We need a vacuum suction cup for robot tools that a fitter can aim by hand and lock. It's for integrators who buy through our dealers and lose hours shimming brackets to get cups square to panels. The work is clean, dry sheet, board and plastic, but the air carries oil mist and scraps get sucked in. It hangs on the 18.4 mm balls already on their tool frames (11 mm neck) and gets -60 kPa through 6 mm tube. The cup has to aim up to 40° off that neck, any way round, and lock with one ordinary hand tool. The lock must hold 4.5 N m, because cups get knocked.

Payload is 2 kg hanging still with the cup facing down, 1 kg facing down when the robot moves at 5 m/s² in any direction, and 0.8 kg at that acceleration with the cup's axis level. Keep a factor of two before it lets go. The mount must take 40 N of straight pull and 25 N sideways at the lip without shifting. Work height varies by 2 mm, some panels offer a clear spot only 50 mm across, and thin sheet mustn't dimple. Stay under 130 mm from lip to rearmost point however it's aimed, within 40 mm of the cup's axis including a tube led along the mount, and under 250 g.

Figure on 1,500 a year at a middle price; cost matters, but not more than holding its aim. I want the wearing part to be ours to sell, changed by hand, and interchangeable with a type dealers stock. They'd also like to fit their bigger cups, which have G1/2 male threads. We have CNC lathes, mills and an assembly bench, and outside firms for sheet metal, castings, springs, plastics, rubber, plating and anodising, plus the pneumatics wholesalers.

The designer's answer:

**What the loads ask**

With a factor of two, 2 kg hanging still needs 2 × 2 × 9.81 = 39 N. Facing down at 5 m/s² in the worst direction, upward and sideways at once, with a friction of 0.5, 1 kg needs 2 × (9.81 + √(5² + (5/0.5)²)) = 42 N of pressing force. With the axis level, and moving upward and away from the work at once, 0.8 kg needs 2 × 0.8 × (9.81 + √(5² + (0.5 × 5)²)) = 24.6 N of grip across the lip. Those 24.6 N are within the brief's 25 N, which in turn needs 25/0.5 = 50 N of pressing force. So the 40 N and 25 N in the brief cover all three cases, as long as the load's centre is near the lip and on the cup's axis.

The sideways load governs the lock, because it acts at the end of a long arm.

**Two balls, because one does not reach 40°**

The simplest mount is a socket straight on the frame's ball. With a 17.3 mm mouth, the ball's 11 mm neck tilts about 31°. For 40° the mouth must grow to about 18 mm, which leaves only 0.2 mm a side to retain the 18.4 mm ball. A second ball joint in series adds the rest, and also lets the fitter shift the cup sideways.

The cup therefore sits on a stem with its own ball, and a short split clamp pinches both balls. The stem tilts 13.9° before its shank meets the socket's mouth, so the two joints give 45° together.

Two separate clamps would let each joint be set alone, but they need more length and more screws. One clamp has its ball centres only 23.95 mm apart. Full balls would overlap there, since their radii add up to 24.95 mm, so the stem's ball is cut off 9.9 mm past its centre.

**Compliance from the lip**

A spring plunger is the usual answer to uneven work. Here the height varies by only 2 mm, and the mount already takes up to 117 mm of its 130 mm. That leaves 13 mm for a plunger's stroke and guide together, and a sliding rod would add play to the aim. The cup's lip gives 2.5 mm instead.

**Holding the aim**

The lip is 86.7 mm from the stem's ball centre and 110.7 mm from the frame's. At 25 N that is 2.2 N m and 2.8 N m. The required 4.5 N m is above both.

Two No. 10-32 screws stand between the balls. At 4 N m, ignoring the drag of their nylon patches, each pulls about 4 / (0.2 × 0.00483) = 4.1 kN. They sit 16.7 mm from the large ball's centre, so the small ball gets 8.2 × 16.7 / 23.95 = 5.7 kN and the large one 2.5 kN. The 2 mm slit never closes on the balls, so all the force reaches them.

A ball pinched at two poles is weakest when it turns about the line through them. For the small ball I relieve each pole 9 mm wide, so that it bears on edges 4.5 mm out: 2 × 0.2 × 5.7 kN × 4.5 mm = 10 N m. The large ball has no relief. To hold 4.5 N m at its weakest turn, its friction must act on average 4.5 mm out from the pole, which is still to be tested. In its other turns it holds about 2 × 0.2 × 2.5 kN × 15.75 mm = 16 N m.

Both seats reach past their ball's equator. One turn of slack opens the mouths 0.8 mm along the screws, but beside the slit they stay 29.7 mm and 17.7 mm wide. The balls are 31.4 mm and 18.2 mm wide there, so nothing drops while the fitter aims.

**The clamp, cut from one ring**

Both halves come from one turned ring of 6061-T6, 36.8 mm across and 34 mm long. The seats are bored together, 0.07 mm over the balls, and the ring is then slit. Halves milled separately would have to be matched, and casting dies are hard to justify for 1,500 a year when the seats need machining anyway. The pair must stay together through anodising and assembly.

**The stem and its air path**

Air could run straight through the ball, but then a joint that moves needs a seal. I bring it in at the side. The 10 mm air bore is blind and stops 7 mm short of the hollow in the ball.

The shank is 25.4 mm, which gives the elbow's R1/8 thread about 4.6 mm of full engagement outside the bore. That shank sets the ball: 28 mm, in a seat of the same proportions, would leave about 3° of tilt, while 31.5 mm leaves 13.9°. The head is also 31.5 mm, so one bar size serves.

In aluminium the stem's 26.6 cm³ weighs 72 g. Steel would weigh 209 g and take the mount past 250 g. At this volume it is turned in two chuckings, then milled for the flats and port.

**Cup, fitting and screen**

I choose the F40 pattern, a common stock type with a 42 mm lip, and keep its neck but widen the skirt. Counting only the area inside the skirt's root, 30.4 mm across would give 43.5 N at -60 kPa, short of the 50 N that the sideways load needs. Ours is 33 mm across there and gives 51.3 N. The lip grows with it to 44.6 mm, so that it stays as long and as thin. A stock cup with the narrower root may hold only 22 N sideways. Pressed flat, our cup spreads to about 46 mm, inside the 50 mm spot. Twelve cleats under the roof stop the work 2.5 mm in and leave air ways between them.

Nitrile rubber suits the oil mist. The cup is moulded for us, so that it is ours to sell. Its neck stretches over a flange on a bought G1/4 fitting, and a bought silicone ring adds a little grip.

The fitting holds a mesh screen with 0.8 mm openings. They leave roughly 20 mm² clear, against 12.6 mm² in the elbow's 4 mm bore, so the screen is not the restriction.

The stem's mouth is G1/2 for the dealers' bigger cups. Ours goes in through a bought brass reducer on a bonded seal. The reducer costs about 42 g and some length, which is the price of that choice.

**Leading the tube away**

A straight push-in fitting fails on width. The shank's 12.7 mm radius, a 13.1 mm socket, a 15 mm tube bend and half the tube add up to 44 mm. A bought swivel elbow turns the tube along the stem, and its outside is then 30.8 mm from the axis.

**Assembly and service**

1. Press the cup onto its fitting, then add the ring and the fitting's O-ring.
2. Put the bonded seal on the reducer and screw it into the stem, held by its flats.
3. Screw in the cup fitting, then the elbow.
4. Lay the ball in the tapped clamp half, add its matching cap and start both screws.
5. On the tool, back the screws off about six turns, slip the clamp over the frame's ball, aim, and tighten the screws in turn.

The screws must not be tightened without the frame's ball in place, because the halves then close at the rear and lever on the large ball. A worn cup should pull off by hand with the aim still set.

**Check against the brief**

- 18.4 mm ball, 6 mm tube, G1/2 cups: met, by a seat bored 0.07 mm over the ball, a 6 mm push-in elbow and 14 mm of full G1/2 thread for a 14 mm stud.
- Aim of 40°, any way round: met, 45°, if the frame leaves 12 mm clear behind its ball's centre.
- One hand tool: met, a 5/32 inch hex key, though 4 N m by feel is only approximate.
- Lock of 4.5 N m: to be tested, at the large ball's weakest turn and with oil mist on both balls, since it can lower the friction of 0.2. If the large ball slips, its seat needs relieved poles too, wider than the small seat's 9 mm, which would give only about 4.5 N m here.
- 40 N pull, 25 N sideways: to be tested. The sideways grip needs 50 N of pressing force at a friction of 0.5, so the vacuum must act over 33 mm, which is the width of the skirt's root. The area inside the root holds 0.5 × 51.3 = 25.7 N, the full 42.6 mm inside the lip 0.5 × 86 = 43 N.
- Payloads of 2, 1 and 0.8 kg: to be tested, since they rest on those two forces.
- Height variation of 2 mm: the lip moves 2.5 mm; sealing when pressed in by only 0.5 mm is to be tested.
- Clear spot of 50 mm: met, about 46 mm.
- No dimple in thin sheet: to be tested.
- Under 130 mm: met, 117 mm at full tilt.
- Within 40 mm of the axis: met, 30.8 mm with the elbow along the stem. Turned sideways, the elbow reaches 34.7 mm, but its tube then leads out past 40 mm.
- Under 250 g: about 195 g estimated, to be weighed.
- Oil mist: nitrile and anodising suit it; the silicone ring is to be tested.
- Scraps: the screen stops lumps over 0.8 mm, but thin slivers can pass.
- Cup changed by hand: to be tested.
- Cup ours to sell: met, from our own mould.
- Interchangeable cup: to be tested. A bought F40 fitting must be measured before the mould is cut. With its axis level, a stock cup may carry only 0.7 kg of the 0.8 kg at 5 m/s², because of its narrower root. If the buyer needs the full load from stock cups too, the neck must follow another stock pattern, with a root about 33 mm across.
- Middle price: not costed. Bought parts, machining and the cup's mould must be priced at 1,500 a year before release.

I accept some weak spots. One pair of screws frees both joints, so setting one can disturb the other. At full tilt toward the tube, the clamp pushes the tube aside by about 1 mm; rolling the stem avoids this. Oily sheet, with a friction near 0.1, may only be lifted facing down. The factor of two leaves 20 N of the 40 N for the sheet's weight plus ten times the force across the cup, so 1 kg of it may see only (20 − 9.8)/10 = 1 N across.

design.py (build123d, millimetres) builds the pieces and their assembly, and ends with product, the parts list, where each made piece names the folder of its shop programs. Its other words: bodies: what moves as one, the first standing still; joins: how the copies of a body hold; joints: a tree, each at 0 in the pose drawn; after: joints that move first; holds_by: the pair that keeps a setting, or hand, or load; lifted: off the floor for this move; flexible: thin and springy; stops: copies that meet at the end of a range; order: each copy with the way it comes from, and how far; show: about six seconds of the product at work; stands: false if it is held, hung or bolted down; mounted: what a wall, door or bench holds; comes_out: pulls right out; bends: pressed aside as the other moves; part_of: the larger machine; limbs: a latch, tab or flap that bends as part of its piece; carries: the load of its use; yearly: how many are made in a year; spec: the ratings, loads, sizes and flows of such a product; drives: what moves each axis; tools: tool points with their payload.

FILE: design.py
"""Suction cup for a robot's tool: a flat cup on a ball stem, aimed by hand and locked in a split clamp."""

from math import asin, atan2, degrees, hypot, radians, sin, sqrt, tan

from build123d import *


INCH = 25.4
EDGE = 0.4  # broken edges
DRILL_POINT = 140
HEX_CHAMFER = 30

# Threads: major diameter, pitch, tap drill
G12_D, G12_PITCH, G12_DRILL = 20.955, INCH / 14, 19.0  # G1/2, ISO 228
G12_CORE = 19.15  # bored after drilling
G14_D, G14_PITCH, G14_DRILL = 13.157, INCH / 19, 11.8  # G1/4, ISO 228
PORT_D, PORT_PITCH, PORT_DRILL = 9.728, INCH / 28, 8.8  # G1/8, ISO 228; takes the elbow's R1/8 with sealant
SCREW_D, SCREW_PITCH, SCREW_DRILL = 4.826, INCH / 32, 4.1  # No. 10-32 UNF

# Stem: z = 0 at the sealing face, the ball toward +z, the port toward -x
HEAD_D, HEAD_L, HEAD_CONE = 31.5, 12.7, 30
HEAD_FLATS = 25.5  # they run out just above the shank
SHANK_D, NECK_FILLET = INCH, 0.5
BALL_D, BALL_Z = 31.5, 59.4
STEM_L = 69.3
MOUTH_THREAD_L, MOUTH_DRILL_L = 18.0, 21.0  # G1/2 port, ISO 1179: 14 of full thread, then the tap's lead
MOUTH_CHAMFER = 0.1  # beyond the major diameter; it stays inside the bonded seal's lip
AIR_D, AIR_L = 10.0, 38.0  # blind, so that the ball joint needs no seal
HOLLOW_D, HOLLOW_L, HOLLOW_CHAMFER = 19.0, 19.0, 0.8
PORT_Z = 31.0
PORT_THREAD_L, PORT_SINK_D = 12.2, 11.0
CONE_END = HEAD_L + (HEAD_D - SHANK_D) / 2 / tan(radians(HEAD_CONE))
NECK_Z = BALL_Z - sqrt(BALL_D**2 - SHANK_D**2) / 2
BALL_END_D = 2 * sqrt((BALL_D / 2) ** 2 - (STEM_L - BALL_Z) ** 2)

# Clamp: z = 0 at the centre of the large seat, the small seat toward +z, the cap on the +x side
CLAMP_D, CLAMP_L, CLAMP_CHAMFER, SLIT = 36.8, 34.0, 3.2, 2.0
SEAT_DEPTH, SEAT_MOUTH_D = 6.35, 29.3  # the depth runs from the end face to the ball's centre
SEAT_PLAY = 0.07  # 0.05 after anodising; the screws draw it out
SMALL_BALL_D, SMALL_SEAT_DEPTH, SMALL_MOUTH_D = 18.4, 3.7, 17.3
PASSAGE_D = 12.5  # joins the two seats
RELIEF_W, RELIEF_R = 9.0, 6.0  # at each pole of the small seat: an undersize ball bears on both edges and cannot pivot on a point
SCREW_SPACING, SCREW_Z = 22.8, 16.7
COUNTERBORE_D, COUNTERBORE_X = 9.5, 8.5
SCREW_HOLE_D = 5.2
CLAMP_FRONT, CLAMP_REAR = -SEAT_DEPTH, CLAMP_L - SEAT_DEPTH
SMALL_SEAT_Z = CLAMP_REAR - SMALL_SEAT_DEPTH
SEAT_D, SMALL_SEAT_D = BALL_D + SEAT_PLAY, SMALL_BALL_D + SEAT_PLAY
RELIEF_X = sqrt(SMALL_SEAT_D**2 - RELIEF_W**2) / 2 - sqrt(RELIEF_R**2 - RELIEF_W**2 / 4)  # a relief's centre
SEAT_RIMS = [(z, sqrt(d**2 - SLIT**2) / 2 + EDGE) for z, d in ((0, SEAT_D), (SMALL_SEAT_Z, SMALL_SEAT_D))]  # z and radius on the split face
SCREW_YS = (-SCREW_SPACING / 2, SCREW_SPACING / 2)

# Socket head cap screw, ASME B18.3, tightened to 4 N m; a nylon patch on its thread locks it against shaking
SCREW_HEAD_D, SCREW_HEAD_H, SCREW_KEY = 7.9, 4.8, 5 / 32 * INCH
SCREW_L, SCREW_KEY_DEPTH = 3 / 4 * INCH, 2.5

# Bonded seal for G1/2: z = 0 on the reducer's hexagon
SEAL_OD, SEAL_T = 28.58, 2.34
SEAL_RING_ID, SEAL_LIP_ID, SEAL_LIP_T = 23.05, 21.54, 2.9  # the lip at its free height
SEAL_WEB_ID, SEAL_WEB_T = 18.6, 0.4  # centres the seal in the reducer's thread relief

# Reducer: z = 0 under the hexagon, the G1/2 spigot toward +z
HEX_AF, HEX_CORNERS, HEX_T = 25.0, 28.6, 5.5
SPIGOT_L, SPIGOT_RELIEF_D, SPIGOT_RELIEF_L, SPIGOT_CHAMFER = 14.0, 18.4, 3.0, 1.3  # G1/2 stud, as long as in ISO 1179
REDUCER_THREAD_L = 14.5

# Cup fitting: z = 0 at its shoulder, the G1/4 stud toward +z
FITTING_D, FITTING_L, FITTING_FLATS, FITTING_CHAMFER = 20.5, 6.5, 18.0, 0.8
STUD_L, STUD_RELIEF_D, STUD_RELIEF_L, STUD_CHAMFER = 12.0, 11.2, 2.0, 1.0  # as long as in ISO 1179
ORING_ID, ORING_CORD = 13.0, 1.5  # seals on the reducer's plain face
GLAND_D, GLAND_DEPTH = 16.8, 1.15  # a groove in the shoulder, which squeezes the O-ring by 23%
NIPPLE_D, NIPPLE_L = 12.0, 6.5
FLANGE_D, FLANGE_T, FLANGE_LEAD = 15.5, 1.8, 1.0  # the cup's neck is stretched over it
FITTING_BORE = 7.0
SCREEN_D, SCREEN_L, SCREEN_T = 9.0, 4.5, 0.4  # the mesh is the floor of a solid rim
SCREEN_PRESS, SCREEN_RECESS = 0.03, 5.0  # the rim is pressed in down to a shoulder
SCREEN_PITCH, SCREEN_OPENING = 1.1, 0.8
FITTING_END = -(FITTING_L + NIPPLE_L + FLANGE_T)

# Cup and ring, at their free sizes, with the F40 pattern's neck so that they take its stock fitting: z = 0 at the lip, the neck toward +z
CUP_D, CUP_H = 44.6, 13.0
LIP_T = 0.5  # a thinner edge would not fill in the mould
SKIRT_D, SKIRT_Z = 36.0, 2.8  # the thin lip ends here
DOME_D, DOME_Z = 35.0, 3.6
SHOULDER_D, SHOULDER_Z, SHOULDER_ROUND = 23.0, 6.8, 0.5
CUP_NECK_D = 20.0
RING_Z, RING_W, RING_OD = 8.1, 2.3, 19.6
RING_GROOVE_D = 18.0
SEAM = 0.2  # the mould's parting line, down two sides
NECK_MOUTH_D, NECK_LEAD = 14.6, 3.0  # a cone that takes in the nose of the fitting's flange
NECK_STRETCH, RING_STRETCH = 1.0, 0.8  # each is this much smaller than what it grips
LIP_LAND, HINGE_D, HINGE_Z, ROOF_D, ROOF_Z = 1.0, 33.0, 2.7, 20.0, 5.2  # inside of the skirt; the area within its root gives 51 N
CUP_FLEX = 2.5  # the lip yields until the cleats meet the work
FOLD_Z = 2.3  # the skirt moves below this height
CLEATS, CLEAT_W, CLEAT_FROM, CLEAT_TO = 12, 1.6, 8.8, 15.8

# Push-in elbow for 6 mm tube: z = 0 at the stem's side of its head, the mouth toward +x
ELBOW_STANDOFF = 15.3  # from the stem's axis
ELBOW_AF, ELBOW_CORNERS, ELBOW_HEAD_L, ELBOW_NECK_L = 11.0, 12.3, 5.0, 0.6
ELBOW_STEP_D, ELBOW_STEP_L = 10.6, 0.6  # a round step on each side of the hexagon
TUBE_D, TUBE_Z = 6.0, 10.3
KNEE_D, BARREL_D, FLARE_FROM, FLARE_TO, FLARE_BLEND, BARREL_L = 7.6, 10.4, 2.8, 5.2, 2.0, 14.2
COLLAR_D, COLLAR_T, COLLAR_TRAVEL, COLLAR_STEM_D = 10.0, 1.6, 0.8, 7.5
ELBOW_THREAD_L = 8.5  # R1/8, ISO 7-1, drawn without its taper
ELBOW_BORE, ELBOW_PLAY = 4.0, 0.1
SWIVEL_D, SWIVEL_L = 7.0, 8.0
SWIVEL_RING_Z, SWIVEL_RING_ID, SWIVEL_CORD, SWIVEL_GROOVE_D, SWIVEL_GROOVE_W = -1.2, 5.3, 1.0, 5.4, 1.4
BEAD_Z, BEAD_D, BEAD_W = 1.8, 7.7, 1.2  # snaps into the base
TUBE_STOP_X, CARTRIDGE_X, CARTRIDGE_D = 3.5, 5.6, 8.8
TUBE_SEAL_ID, TUBE_SEAL_CORD = 5.8, 1.7
GRIP_X, GRIP_T, GRIP_LEAN, GRIP_TEETH, GRIP_SLIT = 8.4, 0.2, 0.7, 8, 0.4
SLEEVE_LIP_X, BARB_D, BARB_L = 11.4, 8.0, 1.0

STEM_ROLL, REDUCER_ROLL, FITTING_ROLL, CUP_ROLL = 65, 40, 8, -12
CLAMP_YAW, CLAMP_RISE, CLAMP_ROLL = 6, 1, 30
ELBOW_CLOCK, ELBOW_SWING, SCREW_CLOCKS = -6, -5, (20, 10)

# Ranges
# The stem tilts off the clamp's axis until its shank meets the mouth of the seat
TILT = degrees(atan2(SEAT_MOUTH_D / 2, SEAT_DEPTH) - asin(SHANK_D / 2 / hypot(SEAT_MOUTH_D / 2, SEAT_DEPTH)))
# The skirt folds back about its root until the lip is level with the cleats
LIP_ARM = hypot((CUP_D - HINGE_D) / 2 - LIP_LAND, HINGE_Z)
LIP_FOLD = degrees(asin(HINGE_Z / LIP_ARM) - asin((HINGE_Z - CUP_FLEX) / LIP_ARM))
SLACK = 360  # one turn of each screw frees the balls
SCREW_TURNS = 13  # until a screw is out of the base

CENTRED = (Align.CENTER, Align.CENTER)


def point_length(d):
    """Height of a drill's point."""
    return d / 2 / tan(radians(DRILL_POINT / 2))


def corner_drop(across_flats, corners):
    """How far a hexagon's chamfer runs down its corners."""
    return (corners - across_flats) / 2 * tan(radians(HEX_CHAMFER))


def make_stem():
    with BuildPart() as stem:
        # Head, shank and ball
        with BuildSketch(Plane.XZ) as outline:
            with BuildLine():
                Polyline((BALL_END_D / 2, STEM_L), (0, STEM_L), (0, 0), (HEAD_D / 2 - EDGE, 0), (HEAD_D / 2, EDGE),
                         (HEAD_D / 2, HEAD_L), (SHANK_D / 2, CONE_END), (SHANK_D / 2, NECK_Z))
                ThreePointArc((SHANK_D / 2, NECK_Z), (BALL_D / 2, BALL_Z), (BALL_END_D / 2, STEM_L))
            make_face()
            fillet(outline.vertices().sort_by_distance((SHANK_D / 2, NECK_Z))[0], NECK_FILLET)
        revolve(axis=Axis.Z)
        # G1/2 mouth and air bore
        with BuildSketch(Plane.XZ):
            Polygon((0, 0), (G12_D / 2 + MOUTH_CHAMFER, 0), (G12_D / 2, MOUTH_CHAMFER), (G12_D / 2, MOUTH_THREAD_L),
                    (G12_CORE / 2, MOUTH_THREAD_L), (G12_CORE / 2, MOUTH_DRILL_L), (G12_DRILL / 2, MOUTH_DRILL_L),
                    (AIR_D / 2, MOUTH_DRILL_L + point_length(G12_DRILL - AIR_D)), (AIR_D / 2, AIR_L),
                    (0, AIR_L + point_length(AIR_D)), align=None)
        revolve(axis=Axis.Z, mode=Mode.SUBTRACT)
        # Hollow end of the ball
        with BuildSketch(Plane.XZ):
            Polygon((0, STEM_L), (0, STEM_L - HOLLOW_L - point_length(HOLLOW_D)), (HOLLOW_D / 2, STEM_L - HOLLOW_L),
                    (HOLLOW_D / 2, STEM_L - HOLLOW_CHAMFER), (HOLLOW_D / 2 + HOLLOW_CHAMFER, STEM_L), align=None)
        revolve(axis=Axis.Z, mode=Mode.SUBTRACT)
        # Wrench flats
        with BuildSketch():
            Circle(HEAD_D)
            Rectangle(HEAD_FLATS, 2 * HEAD_D, mode=Mode.SUBTRACT)
        extrude(amount=CONE_END, mode=Mode.SUBTRACT)
        # Side port
        with Locations(Plane((-SHANK_D / 2, 0, PORT_Z), z_dir=(-1, 0, 0))):
            Hole(PORT_DRILL / 2, SHANK_D / 2)
            CounterSinkHole(PORT_D / 2, PORT_SINK_D / 2, PORT_THREAD_L, counter_sink_angle=90)
    return stem.part


def clamp_blank():
    """The turned ring that is slit into cap and base."""
    with BuildPart() as blank:
        with BuildSketch(Plane.XY.offset(CLAMP_FRONT)):
            Circle(CLAMP_D / 2)
        extrude(amount=CLAMP_L)
        chamfer(blank.edges().filter_by(GeomType.CIRCLE), CLAMP_CHAMFER)
        # Each seat reaches past its ball's equator, and ends in a short land
        with BuildSketch(Plane.XZ):
            Circle(SEAT_D / 2)
            Rectangle(SEAT_MOUTH_D, SEAT_D, align=(Align.CENTER, Align.MAX))
            Rectangle(PASSAGE_D, SMALL_SEAT_Z, align=(Align.CENTER, Align.MIN))
            with Locations((0, SMALL_SEAT_Z)):
                Circle(SMALL_SEAT_D / 2)
                Rectangle(SMALL_MOUTH_D, SMALL_SEAT_D, align=(Align.CENTER, Align.MIN))
            split(bisect_by=Plane.YZ)
        revolve(axis=Axis.Z, mode=Mode.SUBTRACT)
    return blank.part


def clamp_half(side):
    """The half of the ring on the +x (1) or the -x (-1) side of the slit."""
    with BuildPart() as half:
        add(clamp_blank())
        split(bisect_by=Plane((side * SLIT / 2, 0, 0), z_dir=(side, 0, 0)), keep=Keep.TOP)
        # A chamfer on each seat's rim leads the ball in, and keeps the edge from scoring it
        for z, rim_r in SEAT_RIMS:
            with Locations(Plane((side * SLIT / 2, 0, z), z_dir=(side, 0, 0))):
                Cone(rim_r, rim_r - SLIT, SLIT, align=(*CENTRED, Align.MIN), mode=Mode.SUBTRACT)
        # The relief at the small seat's pole runs out through the mouth
        with BuildSketch(Plane.YZ.offset(side * RELIEF_X)), Locations((0, SMALL_SEAT_Z)):
            Circle(RELIEF_R)
            Rectangle(2 * RELIEF_R, 2 * RELIEF_R, align=(Align.CENTER, Align.MIN))
            split(bisect_by=Plane.YZ)
        revolve(axis=Axis((side * RELIEF_X, 0, 0), (0, 0, 1)), mode=Mode.SUBTRACT)
    return half.part


def make_clamp_cap():
    with BuildPart() as cap:
        add(clamp_half(1))
        with Locations(Plane.YZ.offset(CLAMP_D / 2)), Locations(*[(y, SCREW_Z) for y in SCREW_YS]):
            CounterBoreHole(SCREW_HOLE_D / 2, COUNTERBORE_D / 2, CLAMP_D / 2 - COUNTERBORE_X)
    return cap.part


def make_clamp_base():
    with BuildPart() as base:
        add(clamp_half(-1))
        # Tapped through, with a lead-in for the screws
        with Locations(Plane.YZ.offset(-SLIT / 2)), Locations(*[(y, SCREW_Z) for y in SCREW_YS]):
            CounterSinkHole(SCREW_D / 2, SCREW_D / 2 + EDGE, counter_sink_angle=90)
    return base.part


def make_clamp_screw():
    with BuildPart() as screw:
        Cylinder(SCREW_HEAD_D / 2, SCREW_HEAD_H, align=(*CENTRED, Align.MIN))
        fillet(screw.edges().sort_by(Axis.Z)[-1], EDGE)
        Cylinder(SCREW_D / 2, SCREW_L, align=(*CENTRED, Align.MAX))
        chamfer(screw.edges().sort_by(Axis.Z)[0], EDGE)
        # Hexagon socket with a chamfered mouth and a pointed floor
        with BuildSketch(Plane.XY.offset(SCREW_HEAD_H)):
            RegularPolygon(SCREW_KEY / 2, 6, major_radius=False)
        extrude(amount=-SCREW_KEY_DEPTH, mode=Mode.SUBTRACT)
        with Locations((0, 0, SCREW_HEAD_H)):
            Cone(SCREW_KEY / 2 - EDGE, SCREW_KEY / 2 + EDGE, EDGE, align=(*CENTRED, Align.MAX), mode=Mode.SUBTRACT)
        with Locations((0, 0, SCREW_HEAD_H - SCREW_KEY_DEPTH)):
            Cone(0, (SCREW_KEY - EDGE) / 2, point_length(SCREW_KEY), align=(*CENTRED, Align.MAX), mode=Mode.SUBTRACT)
    return screw.part


def make_seal_ring():
    with BuildPart() as ring:
        with BuildSketch():
            Circle(SEAL_OD / 2)
            Circle(SEAL_RING_ID / 2, mode=Mode.SUBTRACT)
        extrude(amount=SEAL_T)
        chamfer(ring.edges().filter_by(GeomType.CIRCLE).sort_by(SortBy.RADIUS)[-2:], EDGE / 2)
    return ring.part


def make_seal_lip():
    proud = (SEAL_LIP_T - SEAL_T) / 2
    with BuildPart() as lip:
        with BuildSketch(Plane.XZ):
            Polygon((SEAL_LIP_ID / 2, -proud), (SEAL_RING_ID / 2, proud), (SEAL_RING_ID / 2, SEAL_T - proud),
                    (SEAL_LIP_ID / 2, SEAL_T + proud), align=None)
            with Locations((SEAL_WEB_ID / 2, SEAL_T / 2)):
                Rectangle((SEAL_RING_ID - SEAL_WEB_ID) / 2, SEAL_WEB_T, align=(Align.MIN, Align.CENTER))
        revolve(axis=Axis.Z)
    return lip.part


def make_reducer():
    drop = corner_drop(HEX_AF, HEX_CORNERS)
    with BuildPart() as reducer:
        # Chamfered head, thread relief and G1/2 spigot
        with BuildSketch(Plane.XZ):
            Polygon((0, -HEX_T), (HEX_AF / 2, -HEX_T), (HEX_CORNERS / 2, drop - HEX_T), (HEX_CORNERS / 2, -drop), (HEX_AF / 2, 0),
                    (SPIGOT_RELIEF_D / 2, 0), (SPIGOT_RELIEF_D / 2, SPIGOT_RELIEF_L), (G12_D / 2, SPIGOT_RELIEF_L),
                    (G12_D / 2, SPIGOT_L - SPIGOT_CHAMFER), (G12_D / 2 - SPIGOT_CHAMFER, SPIGOT_L), (0, SPIGOT_L), align=None)
        revolve(axis=Axis.Z)
        # Hexagon
        with BuildSketch():
            Circle(HEX_AF)
            RegularPolygon(HEX_AF / 2, 6, major_radius=False, mode=Mode.SUBTRACT)
        extrude(amount=-HEX_T, mode=Mode.SUBTRACT)
        # Air bore, and G1/4 thread with its lead-in
        with Locations(Plane((0, 0, -HEX_T), z_dir=(0, 0, -1))):
            Hole(G14_DRILL / 2)
            CounterSinkHole(G14_D / 2, (G14_D + EDGE) / 2, REDUCER_THREAD_L, counter_sink_angle=90)
    return reducer.part


def o_ring(bore, cord):
    with BuildPart() as ring:
        Torus((bore + cord) / 2, cord / 2)
    return ring.part


def make_fitting_o_ring():
    return o_ring(ORING_ID, ORING_CORD)


def make_cup_fitting():
    with BuildPart() as fitting:
        # Flange, nipple, body, O-ring groove, thread relief and G1/4 stud
        with BuildSketch(Plane.XZ):
            Polygon((0, FITTING_END), (FLANGE_D / 2 - FLANGE_LEAD, FITTING_END), (FLANGE_D / 2, FITTING_END + FLANGE_LEAD),
                    (FLANGE_D / 2, FITTING_END + FLANGE_T), (NIPPLE_D / 2, FITTING_END + FLANGE_T), (NIPPLE_D / 2, -FITTING_L),
                    (FITTING_D / 2 - EDGE, -FITTING_L), (FITTING_D / 2, EDGE - FITTING_L), (FITTING_D / 2, -FITTING_CHAMFER),
                    (FITTING_D / 2 - FITTING_CHAMFER, 0), (GLAND_D / 2, 0), (GLAND_D / 2, -GLAND_DEPTH), (ORING_ID / 2, -GLAND_DEPTH),
                    (ORING_ID / 2, 0), (STUD_RELIEF_D / 2, 0), (STUD_RELIEF_D / 2, STUD_RELIEF_L), (G14_D / 2, STUD_RELIEF_L),
                    (G14_D / 2, STUD_L - STUD_CHAMFER), (G14_D / 2 - STUD_CHAMFER, STUD_L), (0, STUD_L), align=None)
        revolve(axis=Axis.Z)
        # Wrench flats
        with BuildSketch():
            Circle(FITTING_D)
            Rectangle(FITTING_FLATS, 2 * FITTING_D, mode=Mode.SUBTRACT)
        extrude(amount=-FITTING_L, mode=Mode.SUBTRACT)
        # Air bore, and the screen's seat with its lead-in
        with Locations(Plane((0, 0, FITTING_END), z_dir=(0, 0, -1))):
            CounterBoreHole(FITTING_BORE / 2, (SCREEN_D - SCREEN_PRESS) / 2, SCREEN_RECESS)
        chamfer(fitting.faces().sort_by(Axis.Z)[0].inner_wires()[0].edges(), EDGE)
    return fitting.part


def make_screen():
    """z = 0 on the mesh, which lies on the fitting's shoulder; the rim points toward the work."""
    count = int(FITTING_BORE / SCREEN_PITCH) + 1
    grid = GridLocations(SCREEN_PITCH, SCREEN_PITCH, count, count)
    openings = [place for place in grid if place.position.length < FITTING_BORE / 2]
    with BuildPart() as screen:
        Cylinder(SCREEN_D / 2, SCREEN_L, align=(*CENTRED, Align.MAX))
        chamfer(screen.edges().sort_by(Axis.Z)[-1], EDGE)
        with Locations((0, 0, -SCREEN_T)):
            Cylinder(SCREEN_D / 2 - SCREEN_T, SCREEN_L, align=(*CENTRED, Align.MAX), mode=Mode.SUBTRACT)
        with BuildSketch(), Locations(*openings):
            Rectangle(SCREEN_OPENING, SCREEN_OPENING)
        extrude(amount=-SCREEN_T, mode=Mode.SUBTRACT)
    return screen.part


def make_cup():
    bore_r, flange_z, rib_top = (NIPPLE_D - NECK_STRETCH) / 2, CUP_H - NIPPLE_L, (ROOF_Z + SHOULDER_Z) / 2
    with BuildPart() as cup:
        # Lip, dome, and the neck with its coned mouth and its groove for the ring
        with BuildSketch(Plane.XZ) as wall:
            Polygon((CUP_D / 2 - LIP_LAND, 0), (CUP_D / 2, 0), (CUP_D / 2, LIP_T), (SKIRT_D / 2, SKIRT_Z), (DOME_D / 2, DOME_Z),
                    (SHOULDER_D / 2, SHOULDER_Z), (SHOULDER_D / 2, RING_Z), (RING_GROOVE_D / 2, RING_Z),
                    (RING_GROOVE_D / 2, RING_Z + RING_W), (CUP_NECK_D / 2, RING_Z + RING_W), (CUP_NECK_D / 2, CUP_H),
                    (NECK_MOUTH_D / 2, CUP_H), (bore_r, CUP_H - NECK_LEAD), (bore_r, flange_z), (FLANGE_D / 2, flange_z),
                    (FLANGE_D / 2, ROOF_Z), (ROOF_D / 2, ROOF_Z), (HINGE_D / 2, HINGE_Z), align=None)
            corners = [(SHOULDER_D / 2, RING_Z), (CUP_NECK_D / 2, CUP_H), (SKIRT_D / 2, SKIRT_Z), (DOME_D / 2, DOME_Z)]
            fillet([wall.vertices().sort_by_distance(corner)[0] for corner in corners], SHOULDER_ROUND)
        revolve(axis=Axis.Z)
        # Cleats keep thin work from being drawn in, and leave air ways between them
        with BuildSketch(Plane.XZ, mode=Mode.PRIVATE) as cleat:
            Polygon((CLEAT_FROM, CUP_FLEX), (CLEAT_TO, CUP_FLEX), (CLEAT_TO, DOME_Z), (ROOF_D / 2, rib_top), (CLEAT_FROM, rib_top), align=None)
        rib = extrude(cleat.sketch, amount=CLEAT_W / 2, both=True, mode=Mode.PRIVATE)
        with PolarLocations(0, CLEATS):
            add(rib)
        # Parting line, on the outside only
        with BuildSketch(Plane.XZ, mode=Mode.PRIVATE) as flash:
            with Locations((SEAM, 0)):
                add(wall.sketch_local)
            Rectangle(CUP_D, 2 * CUP_H, mode=Mode.INTERSECT)
        seam = extrude(flash.sketch, amount=SEAM / 2, both=True, mode=Mode.PRIVATE)
        with PolarLocations(0, 2):
            add(seam)
    return cup.part


def make_strengthening_ring():
    with BuildPart() as ring:
        with BuildSketch():
            Circle(RING_OD / 2)
            Circle((RING_GROOVE_D - RING_STRETCH) / 2, mode=Mode.SUBTRACT)
        extrude(amount=RING_W)
    return ring.part


def make_elbow_base():
    drop, groove_r, groove_top = corner_drop(ELBOW_AF, ELBOW_CORNERS), (BEAD_D + ELBOW_PLAY) / 2, BEAD_Z + BEAD_W + ELBOW_PLAY / 2
    tip, floor = -ELBOW_NECK_L - ELBOW_THREAD_L, ELBOW_HEAD_L - SWIVEL_L - ELBOW_PLAY
    step_r, hex_from, hex_to = ELBOW_STEP_D / 2, ELBOW_STEP_L, ELBOW_HEAD_L - ELBOW_STEP_L
    with BuildPart() as base:
        # Thread, head, and the swivel's bore with its snap groove
        with BuildSketch(Plane.XZ):
            Polygon((ELBOW_BORE / 2, tip), (PORT_DRILL / 2, tip), (PORT_D / 2, tip + PORT_PITCH), (PORT_D / 2, -ELBOW_NECK_L),
                    (PORT_DRILL / 2, -ELBOW_NECK_L), (PORT_DRILL / 2, 0), (step_r, 0), (step_r, hex_from), (ELBOW_AF / 2, hex_from),
                    (ELBOW_CORNERS / 2, hex_from + drop), (ELBOW_CORNERS / 2, hex_to - drop), (ELBOW_AF / 2, hex_to),
                    (step_r, hex_to), (step_r, ELBOW_HEAD_L), (SWIVEL_D / 2, ELBOW_HEAD_L),
                    (SWIVEL_D / 2, groove_top), (groove_r, groove_top), (groove_r, BEAD_Z), (SWIVEL_D / 2, BEAD_Z),
                    (SWIVEL_D / 2, floor), (ELBOW_BORE / 2, floor), align=None)
        revolve(axis=Axis.Z)
        # Hexagon
        with BuildSketch():
            Circle(ELBOW_AF)
            RegularPolygon(ELBOW_AF / 2, 6, major_radius=False, mode=Mode.SUBTRACT)
        extrude(amount=ELBOW_HEAD_L, mode=Mode.SUBTRACT)
    return base.part


def make_elbow_body():
    spigot_r, end, seat = (SWIVEL_D - ELBOW_PLAY) / 2, ELBOW_HEAD_L - SWIVEL_L, ELBOW_HEAD_L + ELBOW_PLAY / 2
    groove_from, groove_to = SWIVEL_RING_Z - SWIVEL_GROOVE_W / 2, SWIVEL_RING_Z + SWIVEL_GROOVE_W / 2
    throat_r, way_r = (KNEE_D - ELBOW_PLAY) / 2, ELBOW_BORE / 2 + ELBOW_PLAY
    with BuildPart() as body:
        # Spigot with its O-ring groove and snap bead, and the knee
        with BuildSketch(Plane.XZ):
            with BuildLine():
                Polyline((0, TUBE_Z + KNEE_D / 2), (0, end), (spigot_r, end), (spigot_r, groove_from), (SWIVEL_GROOVE_D / 2, groove_from),
                         (SWIVEL_GROOVE_D / 2, groove_to), (spigot_r, groove_to), (spigot_r, BEAD_Z), (BEAD_D / 2, BEAD_Z + BEAD_W),
                         (spigot_r, BEAD_Z + BEAD_W), (spigot_r, seat), (KNEE_D / 2, seat), (KNEE_D / 2, TUBE_Z))
                RadiusArc((KNEE_D / 2, TUBE_Z), (0, TUBE_Z + KNEE_D / 2), -KNEE_D / 2)
            make_face()
        revolve(axis=Axis.Z)
        # Barrel, blended into the knee
        with BuildSketch(Plane.XZ.shift_origin((0, 0, TUBE_Z))) as barrel:
            Polygon((0, 0), (BARREL_L, 0), (BARREL_L, BARREL_D / 2 - EDGE), (BARREL_L - EDGE, BARREL_D / 2), (FLARE_TO, BARREL_D / 2),
                    (FLARE_FROM, throat_r), (0, throat_r), align=None)
            fillet(barrel.vertices().filter_by_position(Axis.X, FLARE_FROM, FLARE_TO), FLARE_BLEND)
        revolve(axis=Axis((0, 0, TUBE_Z), (1, 0, 0)))
        # Tube socket and air way
        with Locations(Plane((BARREL_L, 0, TUBE_Z), z_dir=(1, 0, 0))):
            CounterBoreHole((TUBE_D + ELBOW_PLAY) / 2, CARTRIDGE_D / 2, BARREL_L - CARTRIDGE_X, BARREL_L - TUBE_STOP_X)
            Hole(way_r, BARREL_L + way_r)
        with Locations((0, 0, TUBE_Z)):
            Cylinder(ELBOW_BORE / 2, TUBE_Z - end, align=(*CENTRED, Align.MAX), mode=Mode.SUBTRACT)
    return body.part


def make_swivel_o_ring():
    return o_ring(SWIVEL_RING_ID, SWIVEL_CORD)


def make_tube_seal():
    return o_ring(TUBE_SEAL_ID, TUBE_SEAL_CORD)


def make_gripping_ring():
    """A dished washer, slit into teeth that lean into the socket; z runs along the tube."""
    root_r, tip_r = COLLAR_STEM_D / 2, (TUBE_D - GRIP_T) / 2
    with BuildPart() as ring:
        with BuildSketch(Plane.XZ):
            Polygon((CARTRIDGE_D / 2, 0), (CARTRIDGE_D / 2, GRIP_T), (root_r, GRIP_T), (tip_r, GRIP_T - GRIP_LEAN),
                    (tip_r, -GRIP_LEAN), (root_r, 0), align=None)
        revolve(axis=Axis.Z)
        with BuildSketch(), PolarLocations(tip_r, GRIP_TEETH):
            Rectangle(2 * (root_r - tip_r) - GRIP_T, GRIP_SLIT)
        extrude(amount=GRIP_LEAN + GRIP_T, both=True, mode=Mode.SUBTRACT)
    return ring.part


def make_retaining_sleeve():
    """Traps the gripping ring and catches the collar's barb; z runs along the tube, from the swivel's axis."""
    start, guide_r, room_r = GRIP_X + GRIP_T, (COLLAR_STEM_D + ELBOW_PLAY) / 2, (BARB_D + ELBOW_PLAY) / 2
    with BuildPart() as sleeve:
        with BuildSketch(Plane.XZ):
            Polygon((room_r, start), (CARTRIDGE_D / 2, start), (CARTRIDGE_D / 2, BARREL_L), (guide_r, BARREL_L),
                    (guide_r, SLEEVE_LIP_X), (room_r, SLEEVE_LIP_X), align=None)
        revolve(axis=Axis.Z)
    return sleeve.part


def make_release_collar():
    """Pushed in, its nose spreads the teeth; z runs along the tube, from the swivel's axis."""
    bore_r, stem_r, under, nose = (TUBE_D + ELBOW_PLAY) / 2, COLLAR_STEM_D / 2, BARREL_L + COLLAR_TRAVEL, GRIP_X - GRIP_LEAN / 2
    with BuildPart() as collar:
        with BuildSketch(Plane.XZ) as wall:
            Polygon((bore_r, nose), (stem_r, GRIP_X + GRIP_T + BARB_L), (stem_r, SLEEVE_LIP_X - BARB_L), (BARB_D / 2, SLEEVE_LIP_X),
                    (stem_r, SLEEVE_LIP_X), (stem_r, under), (COLLAR_D / 2, under), (COLLAR_D / 2, under + COLLAR_T),
                    (bore_r + EDGE, under + COLLAR_T), (bore_r, under + COLLAR_T - EDGE), align=None)
            fillet(wall.vertices().group_by(Axis.X)[-1], EDGE)
        revolve(axis=Axis.Z)
    return collar.part


BALL_AT = Pos(0, 0, CUP_D / 2)
ALONG_X = Rot(0, 90, 0) * Rot(0, 0, 180)  # a piece's z along +x, its x up
SHOULDER_AT = -SEAL_T - HEX_T
LIP_AT = SHOULDER_AT - FITTING_L - CUP_H


def on_stem(z, roll=0):
    """A place on the stem's axis, z behind its sealing face."""
    return BALL_AT * Rot(-roll, 0, 0) * ALONG_X * Pos(0, 0, z - BALL_Z)


stem_place, cup_place = on_stem(0, STEM_ROLL), on_stem(LIP_AT, CUP_ROLL)
clamp_place = BALL_AT * Rot(0, 0, -CLAMP_YAW) * Rot(0, -CLAMP_RISE, 0) * Rot(-CLAMP_ROLL, 0, 0) * ALONG_X
screw_places = [clamp_place * Pos(COUNTERBORE_X, y, SCREW_Z) * Rot(0, 90, 0) * Rot(0, 0, clock) for y, clock in zip(SCREW_YS, SCREW_CLOCKS)]
elbow_place = stem_place * Pos(-ELBOW_STANDOFF, 0, PORT_Z) * Rot(0, -90, 0) * Rot(0, 0, 180 + ELBOW_SWING)
tube_place = elbow_place * Pos(0, 0, TUBE_Z) * Rot(0, 90, 0)

if __name__ == "__main__":
    screw = make_clamp_screw()
    assembly = Compound(children=[
        clamp_place * make_clamp_base(),  # Clamp base-1
        clamp_place * make_clamp_cap(),  # Clamp cap-1
        *[place * screw for place in screw_places],  # Clamp screw
        stem_place * make_stem(),  # Stem-1
        on_stem(-SEAL_T) * make_seal_ring(),  # Seal ring-1
        on_stem(-SEAL_T) * make_seal_lip(),  # Seal lip-1
        on_stem(-SEAL_T, REDUCER_ROLL) * make_reducer(),  # Reducer-1
        on_stem(SHOULDER_AT - GLAND_DEPTH / 2) * make_fitting_o_ring(),  # Fitting O-ring-1
        on_stem(SHOULDER_AT, FITTING_ROLL) * make_cup_fitting(),  # Cup fitting-1
        on_stem(SHOULDER_AT + FITTING_END + SCREEN_RECESS) * make_screen(),  # Screen-1
        cup_place * make_cup(),  # Cup-1
        cup_place * Pos(0, 0, RING_Z) * make_strengthening_ring(),  # Strengthening ring-1
        elbow_place * Rot(0, 0, ELBOW_CLOCK) * make_elbow_base(),  # Elbow base-1
        elbow_place * make_elbow_body(),  # Elbow body-1
        elbow_place * Pos(0, 0, SWIVEL_RING_Z) * make_swivel_o_ring(),  # Swivel O-ring-1
        tube_place * Pos(0, 0, CARTRIDGE_X + TUBE_SEAL_CORD / 2) * make_tube_seal(),  # Tube seal-1
        tube_place * Pos(0, 0, GRIP_X) * make_gripping_ring(),  # Gripping ring-1
        tube_place * make_retaining_sleeve(),  # Retaining sleeve-1
        tube_place * make_release_collar(),  # Release collar-1
    ])


def point(place, x=0, y=0, z=0):
    return list((place * Pos(x, y, z)).position)


def way(place, z=1):
    return list((place * Pos(0, 0, z)).position - place.position)


def thread(male, d, pitch, start, end):
    return {"male": male, "d": d, "pitch": pitch, "from": list(start), "to": list(end)}


def skirt_sector(name, i, j):
    """An eighth of the cup's skirt, below the cleats; i and j are -1, 0 or 1, and point to it along the cup's x and y."""
    near = (CUP_D + HINGE_D) / 4 * sin(radians(360 / 16))
    spans = {-1: (-CUP_D, -near), 0: (-near, near), 1: (near, CUP_D)}
    root = cup_place * Rot(0, 0, degrees(atan2(j, i))) * Pos(HINGE_D / 2, 0, HINGE_Z) * Rot(90, 0, 0)
    return {"name": name, "of": "Cup-1", "box": [list(corner) for corner in zip(spans[i], spans[j], (-LIP_T, FOLD_Z))],
            "at": point(root), "axis": way(root), "range": [0, LIP_FOLD]}


ALUMINIUM, NITRILE = "aluminium 6061-T6", "rubber NBR"
BLUE = "#17597f anodised aluminium"
BONDED_SEAL = "bonded seal G1/2, steel with an NBR lip"
CUP_FITTING = "suction cup fitting for F40 cups, G1/4 male, with pressed-in mesh filter"
ELBOW = "push-in swivel elbow, 6 mm tube x R1/8, thread coated with PTFE sealant"
ELBOW_TURNING = ["Elbow body-1", "Swivel O-ring-1", "Tube seal-1", "Gripping ring-1", "Retaining sleeve-1"]
SCREWS = ("near screw", "far screw")
SKIRT = {f"cup flex {n}": side for n, side in enumerate([(i, j) for i in (-1, 0, 1) for j in (-1, 0, 1) if i or j], 1)}
LEAN = sqrt(TILT**2 - CLAMP_YAW**2)
TO_CUP, TO_BALL, OFF_BASE = [-1, 0, 0], [1, 0, 0], way(screw_places[0])

product = {
    "name": "Suction cup on a ball stem with a split clamp",
    "yearly": 1500,
    "part_of": "robot end-of-arm tool",
    "stands": False,
    "mounted": ["Clamp base-1"],  # in use both halves hang on the host's ball, which they pinch
    "pieces": {
        "Clamp base": {"folder": "clamp_base", "material": ALUMINIUM, "finish": BLUE,
                       "threads": [thread(False, SCREW_D, SCREW_PITCH, (-SLIT / 2, y, SCREW_Z), (-sqrt(CLAMP_D**2 / 4 - y**2), y, SCREW_Z)) for y in SCREW_YS]},
        "Clamp cap": {"folder": "clamp_cap", "material": ALUMINIUM, "finish": BLUE},
        "Clamp screw": {"bought": "socket head cap screw No. 10-32 x 3/4, ASME B18.3, with nylon locking patch",
                        "material": "alloy steel 42CrMo4", "finish": "blackened steel",
                        "threads": [thread(True, SCREW_D, SCREW_PITCH, (0, 0, 0), (0, 0, -SCREW_L))]},
        "Stem": {"folder": "stem", "material": ALUMINIUM, "finish": BLUE,
                 "threads": [thread(False, G12_D, G12_PITCH, (0, 0, 0), (0, 0, MOUTH_THREAD_L)),
                             thread(False, PORT_D, PORT_PITCH, (-SHANK_D / 2, 0, PORT_Z), (PORT_THREAD_L - SHANK_D / 2, 0, PORT_Z))]},
        "Seal ring": {"bought": BONDED_SEAL, "material": "steel DC01", "finish": "#b5ad7c zinc steel"},
        "Seal lip": {"bought": BONDED_SEAL, "material": NITRILE, "finish": "black rubber"},
        "Reducer": {"bought": "hexagon reducing bush G1/2 male x G1/4 female, nickel-plated brass", "material": "brass C360", "finish": "nickel",
                    "threads": [thread(True, G12_D, G12_PITCH, (0, 0, SPIGOT_RELIEF_L), (0, 0, SPIGOT_L)),
                                thread(False, G14_D, G14_PITCH, (0, 0, -HEX_T), (0, 0, REDUCER_THREAD_L - HEX_T))]},
        "Fitting O-ring": {"bought": f"ORING {ORING_ID:g}x{ORING_CORD:g}", "material": NITRILE},
        "Cup fitting": {"bought": CUP_FITTING, "material": ALUMINIUM, "finish": "#232325 anodised aluminium",
                        "threads": [thread(True, G14_D, G14_PITCH, (0, 0, STUD_RELIEF_L), (0, 0, STUD_L))]},
        "Screen": {"bought": CUP_FITTING, "material": "stainless steel 304", "finish": "stainless steel"},
        "Cup": {"folder": "cup", "material": NITRILE, "finish": "black rubber"},
        "Strengthening ring": {"bought": "strengthening ring for F40 suction cups, silicone", "material": "silicone", "finish": "#5c5232 rubber"},
        "Elbow base": {"bought": ELBOW, "material": "brass C360", "finish": "nickel",
                       "threads": [thread(True, PORT_D, PORT_PITCH, (0, 0, -ELBOW_NECK_L), (0, 0, -ELBOW_NECK_L - ELBOW_THREAD_L))]},
        "Elbow body": {"bought": ELBOW, "material": "PA6-GF30", "finish": "black plastic"},
        "Swivel O-ring": {"bought": ELBOW, "material": NITRILE, "finish": "black rubber"},
        "Tube seal": {"bought": ELBOW, "material": NITRILE, "finish": "black rubber"},
        "Gripping ring": {"bought": ELBOW, "material": "stainless spring steel 301", "finish": "stainless steel", "flexible": True},
        "Retaining sleeve": {"bought": ELBOW, "material": "brass C360", "finish": "nickel"},
        "Release collar": {"bought": ELBOW, "material": "acetal (POM)", "finish": "black plastic"},
    },
    "bodies": {
        "clamp": ["Clamp base-1", "Clamp cap-1"],  # the cap lifts with the screws as they are slackened
        "near screw": ["Clamp screw-1"],
        "far screw": ["Clamp screw-2"],
        "stem": ["Stem-1", "Seal ring-1", "Seal lip-1", "Reducer-1", "Fitting O-ring-1", "Cup fitting-1", "Screen-1", "Cup-1",
                 "Strengthening ring-1", "Elbow base-1"],
        "elbow": ELBOW_TURNING,
        "collar": ["Release collar-1"],
    },
    "joins": [
        ["Screen-1", "Cup fitting-1", "press"],
        ["Cup-1", "Cup fitting-1", "snap"],  # stretched over the flange, and sealing on the nipple by its own tension
        ["Strengthening ring-1", "Cup-1", "snap"],  # stretched into its groove
    ],
    # The screws lie between the seats, so they pinch both balls at once. The small seat is a second ball joint, which turns
    # all round and tilts 30 degrees on an 11 mm neck; its ball is the host's, so the clamp stands still here
    "joints": [
        *[{"name": name, "type": "screw", "on": "clamp", "moves": name, "at": point(place), "axis": way(place),
           "pitch": SCREW_PITCH, "range": [0, 360 * SCREW_TURNS], "comes_out": True} for name, place in zip(SCREWS, screw_places)],
        {"name": "aim", "type": "ball", "on": "clamp", "moves": "stem", "at": point(BALL_AT), "axis": TO_BALL,
         "range": {"tilt": [-TILT - CLAMP_YAW, TILT - CLAMP_YAW], "lean": [CLAMP_RISE - LEAN, CLAMP_RISE + LEAN]},
         "after": dict.fromkeys(SCREWS, SLACK), "holds_by": ["Clamp cap-1", "Stem-1"], "lifted": True},
        {"name": "swivel", "type": "hinge", "on": "stem", "moves": "elbow", "at": point(elbow_place), "axis": way(elbow_place),
         "holds_by": ["Swivel O-ring-1", "Elbow base-1"], "lifted": True},
        {"name": "release", "type": "slide", "on": "elbow", "moves": "collar", "at": point(tube_place, z=BARREL_L), "axis": way(tube_place, -1),
         "range": [0, COLLAR_TRAVEL], "holds_by": "hand"},
    ],
    "limbs": [skirt_sector(name, *side) for name, side in SKIRT.items()],
    "stops": [
        {"joint": "release", "at": 0, "between": ["Release collar-1", "Retaining sleeve-1"]},
        {"joint": "release", "at": COLLAR_TRAVEL, "between": ["Release collar-1", "Elbow body-1"]},
    ],
    "bends": [["Gripping ring-1", "Release collar-1"]],
    # No axis is driven, and nothing is electric. The one supply is the host's vacuum, -60 kPa, at the elbow.
    "drives": [],
    # At -60 kPa on clean, dry work the cup lets go at 40 N along its axis and 25 N across it; the mount is tried at these forces.
    # Work with half of them: 2 kg at rest with the cup facing down, 1.3 kg with its axis level. Moved at 5 m/s2 in any direction,
    # 1 kg facing down and 0.8 kg level. Oily sheet is lifted facing down only, and 1 kg of it with 1 N across the cup at most.
    # A stock F40 cup may hold only 22 N across: with its axis level, 1.1 kg at rest and 0.7 kg when moved.
    "tools": [{"on": "Cup-1", "at": point(cup_place), "payload_kg": 2}],
    "carries": [{"on": ["Cup-1"], "newtons": 40, "way": TO_CUP}],
    "order": [
        {"put": ["Clamp base-1"]},
        {"group": "suction cup", "steps": [
            {"put": ["Cup fitting-1", "Screen-1"]},
            {"put": ["Cup-1"], "from": TO_CUP, "travel": 20},
            {"put": ["Strengthening ring-1"], "from": TO_BALL, "travel": 25},
            {"put": ["Fitting O-ring-1"], "from": TO_BALL, "travel": 15},
        ]},
        {"group": "sealed reducer", "steps": [
            {"put": ["Reducer-1"]},
            {"put": ["Seal ring-1", "Seal lip-1"], "from": TO_BALL, "travel": 20},
        ]},
        {"group": "adaptor", "steps": [
            {"put": ["Stem-1"]},
            {"put": ["@sealed reducer"], "from": TO_CUP, "travel": 20},
            {"put": ["@suction cup"], "from": TO_CUP, "travel": 20},
            {"put": ["Elbow base-1", *ELBOW_TURNING, "Release collar-1"], "from": way(elbow_place), "travel": 20},
        ]},
        {"put": ["@adaptor"], "from": OFF_BASE, "travel": 40},
        {"put": ["Clamp cap-1"], "from": OFF_BASE, "travel": 30},
        {"put": ["Clamp screw-1", "Clamp screw-2"], "from": OFF_BASE, "travel": 30},
    ],
    "show": [
        {"move": dict.fromkeys(SCREWS, SLACK), "seconds": 0.7},
        {"move": {"aim.tilt": 5, "aim.lean": -3}, "seconds": 0.7},
        {"move": {"aim.tilt": -17}, "seconds": 1},
        {"move": {"aim.tilt": -6, "aim.lean": -10, "aim.turn": -100}, "seconds": 1.2},
        {"move": dict.fromkeys(SCREWS, 0), "seconds": 0.7},
        {"move": {"swivel": -180}, "seconds": 1},
        {"move": dict.fromkeys(SKIRT, LIP_FOLD), "seconds": 0.5},
        {"move": dict.fromkeys(SKIRT, 0), "seconds": 0.5},
    ],
    "spec": {
        "grams": 195,
        "size": [116, None, CUP_D],
        "mates": [["Stem-1", "G1/2"], ["Stem-1", "G1/8"], ["Cup fitting-1", "G1/4"]],
        "loads": [{"on": "Cup-1", "newtons": 25, "way": [0, 0, -1], "at": point(cup_place)}, {"joint": "aim", "newton_metres": 4.5}],
        "flows": [{"of": "air", "bar": -0.6, "in": point(cup_place, z=ROOF_Z), "out": point(tube_place, z=BARREL_L), "bore": 3}],
    },
}
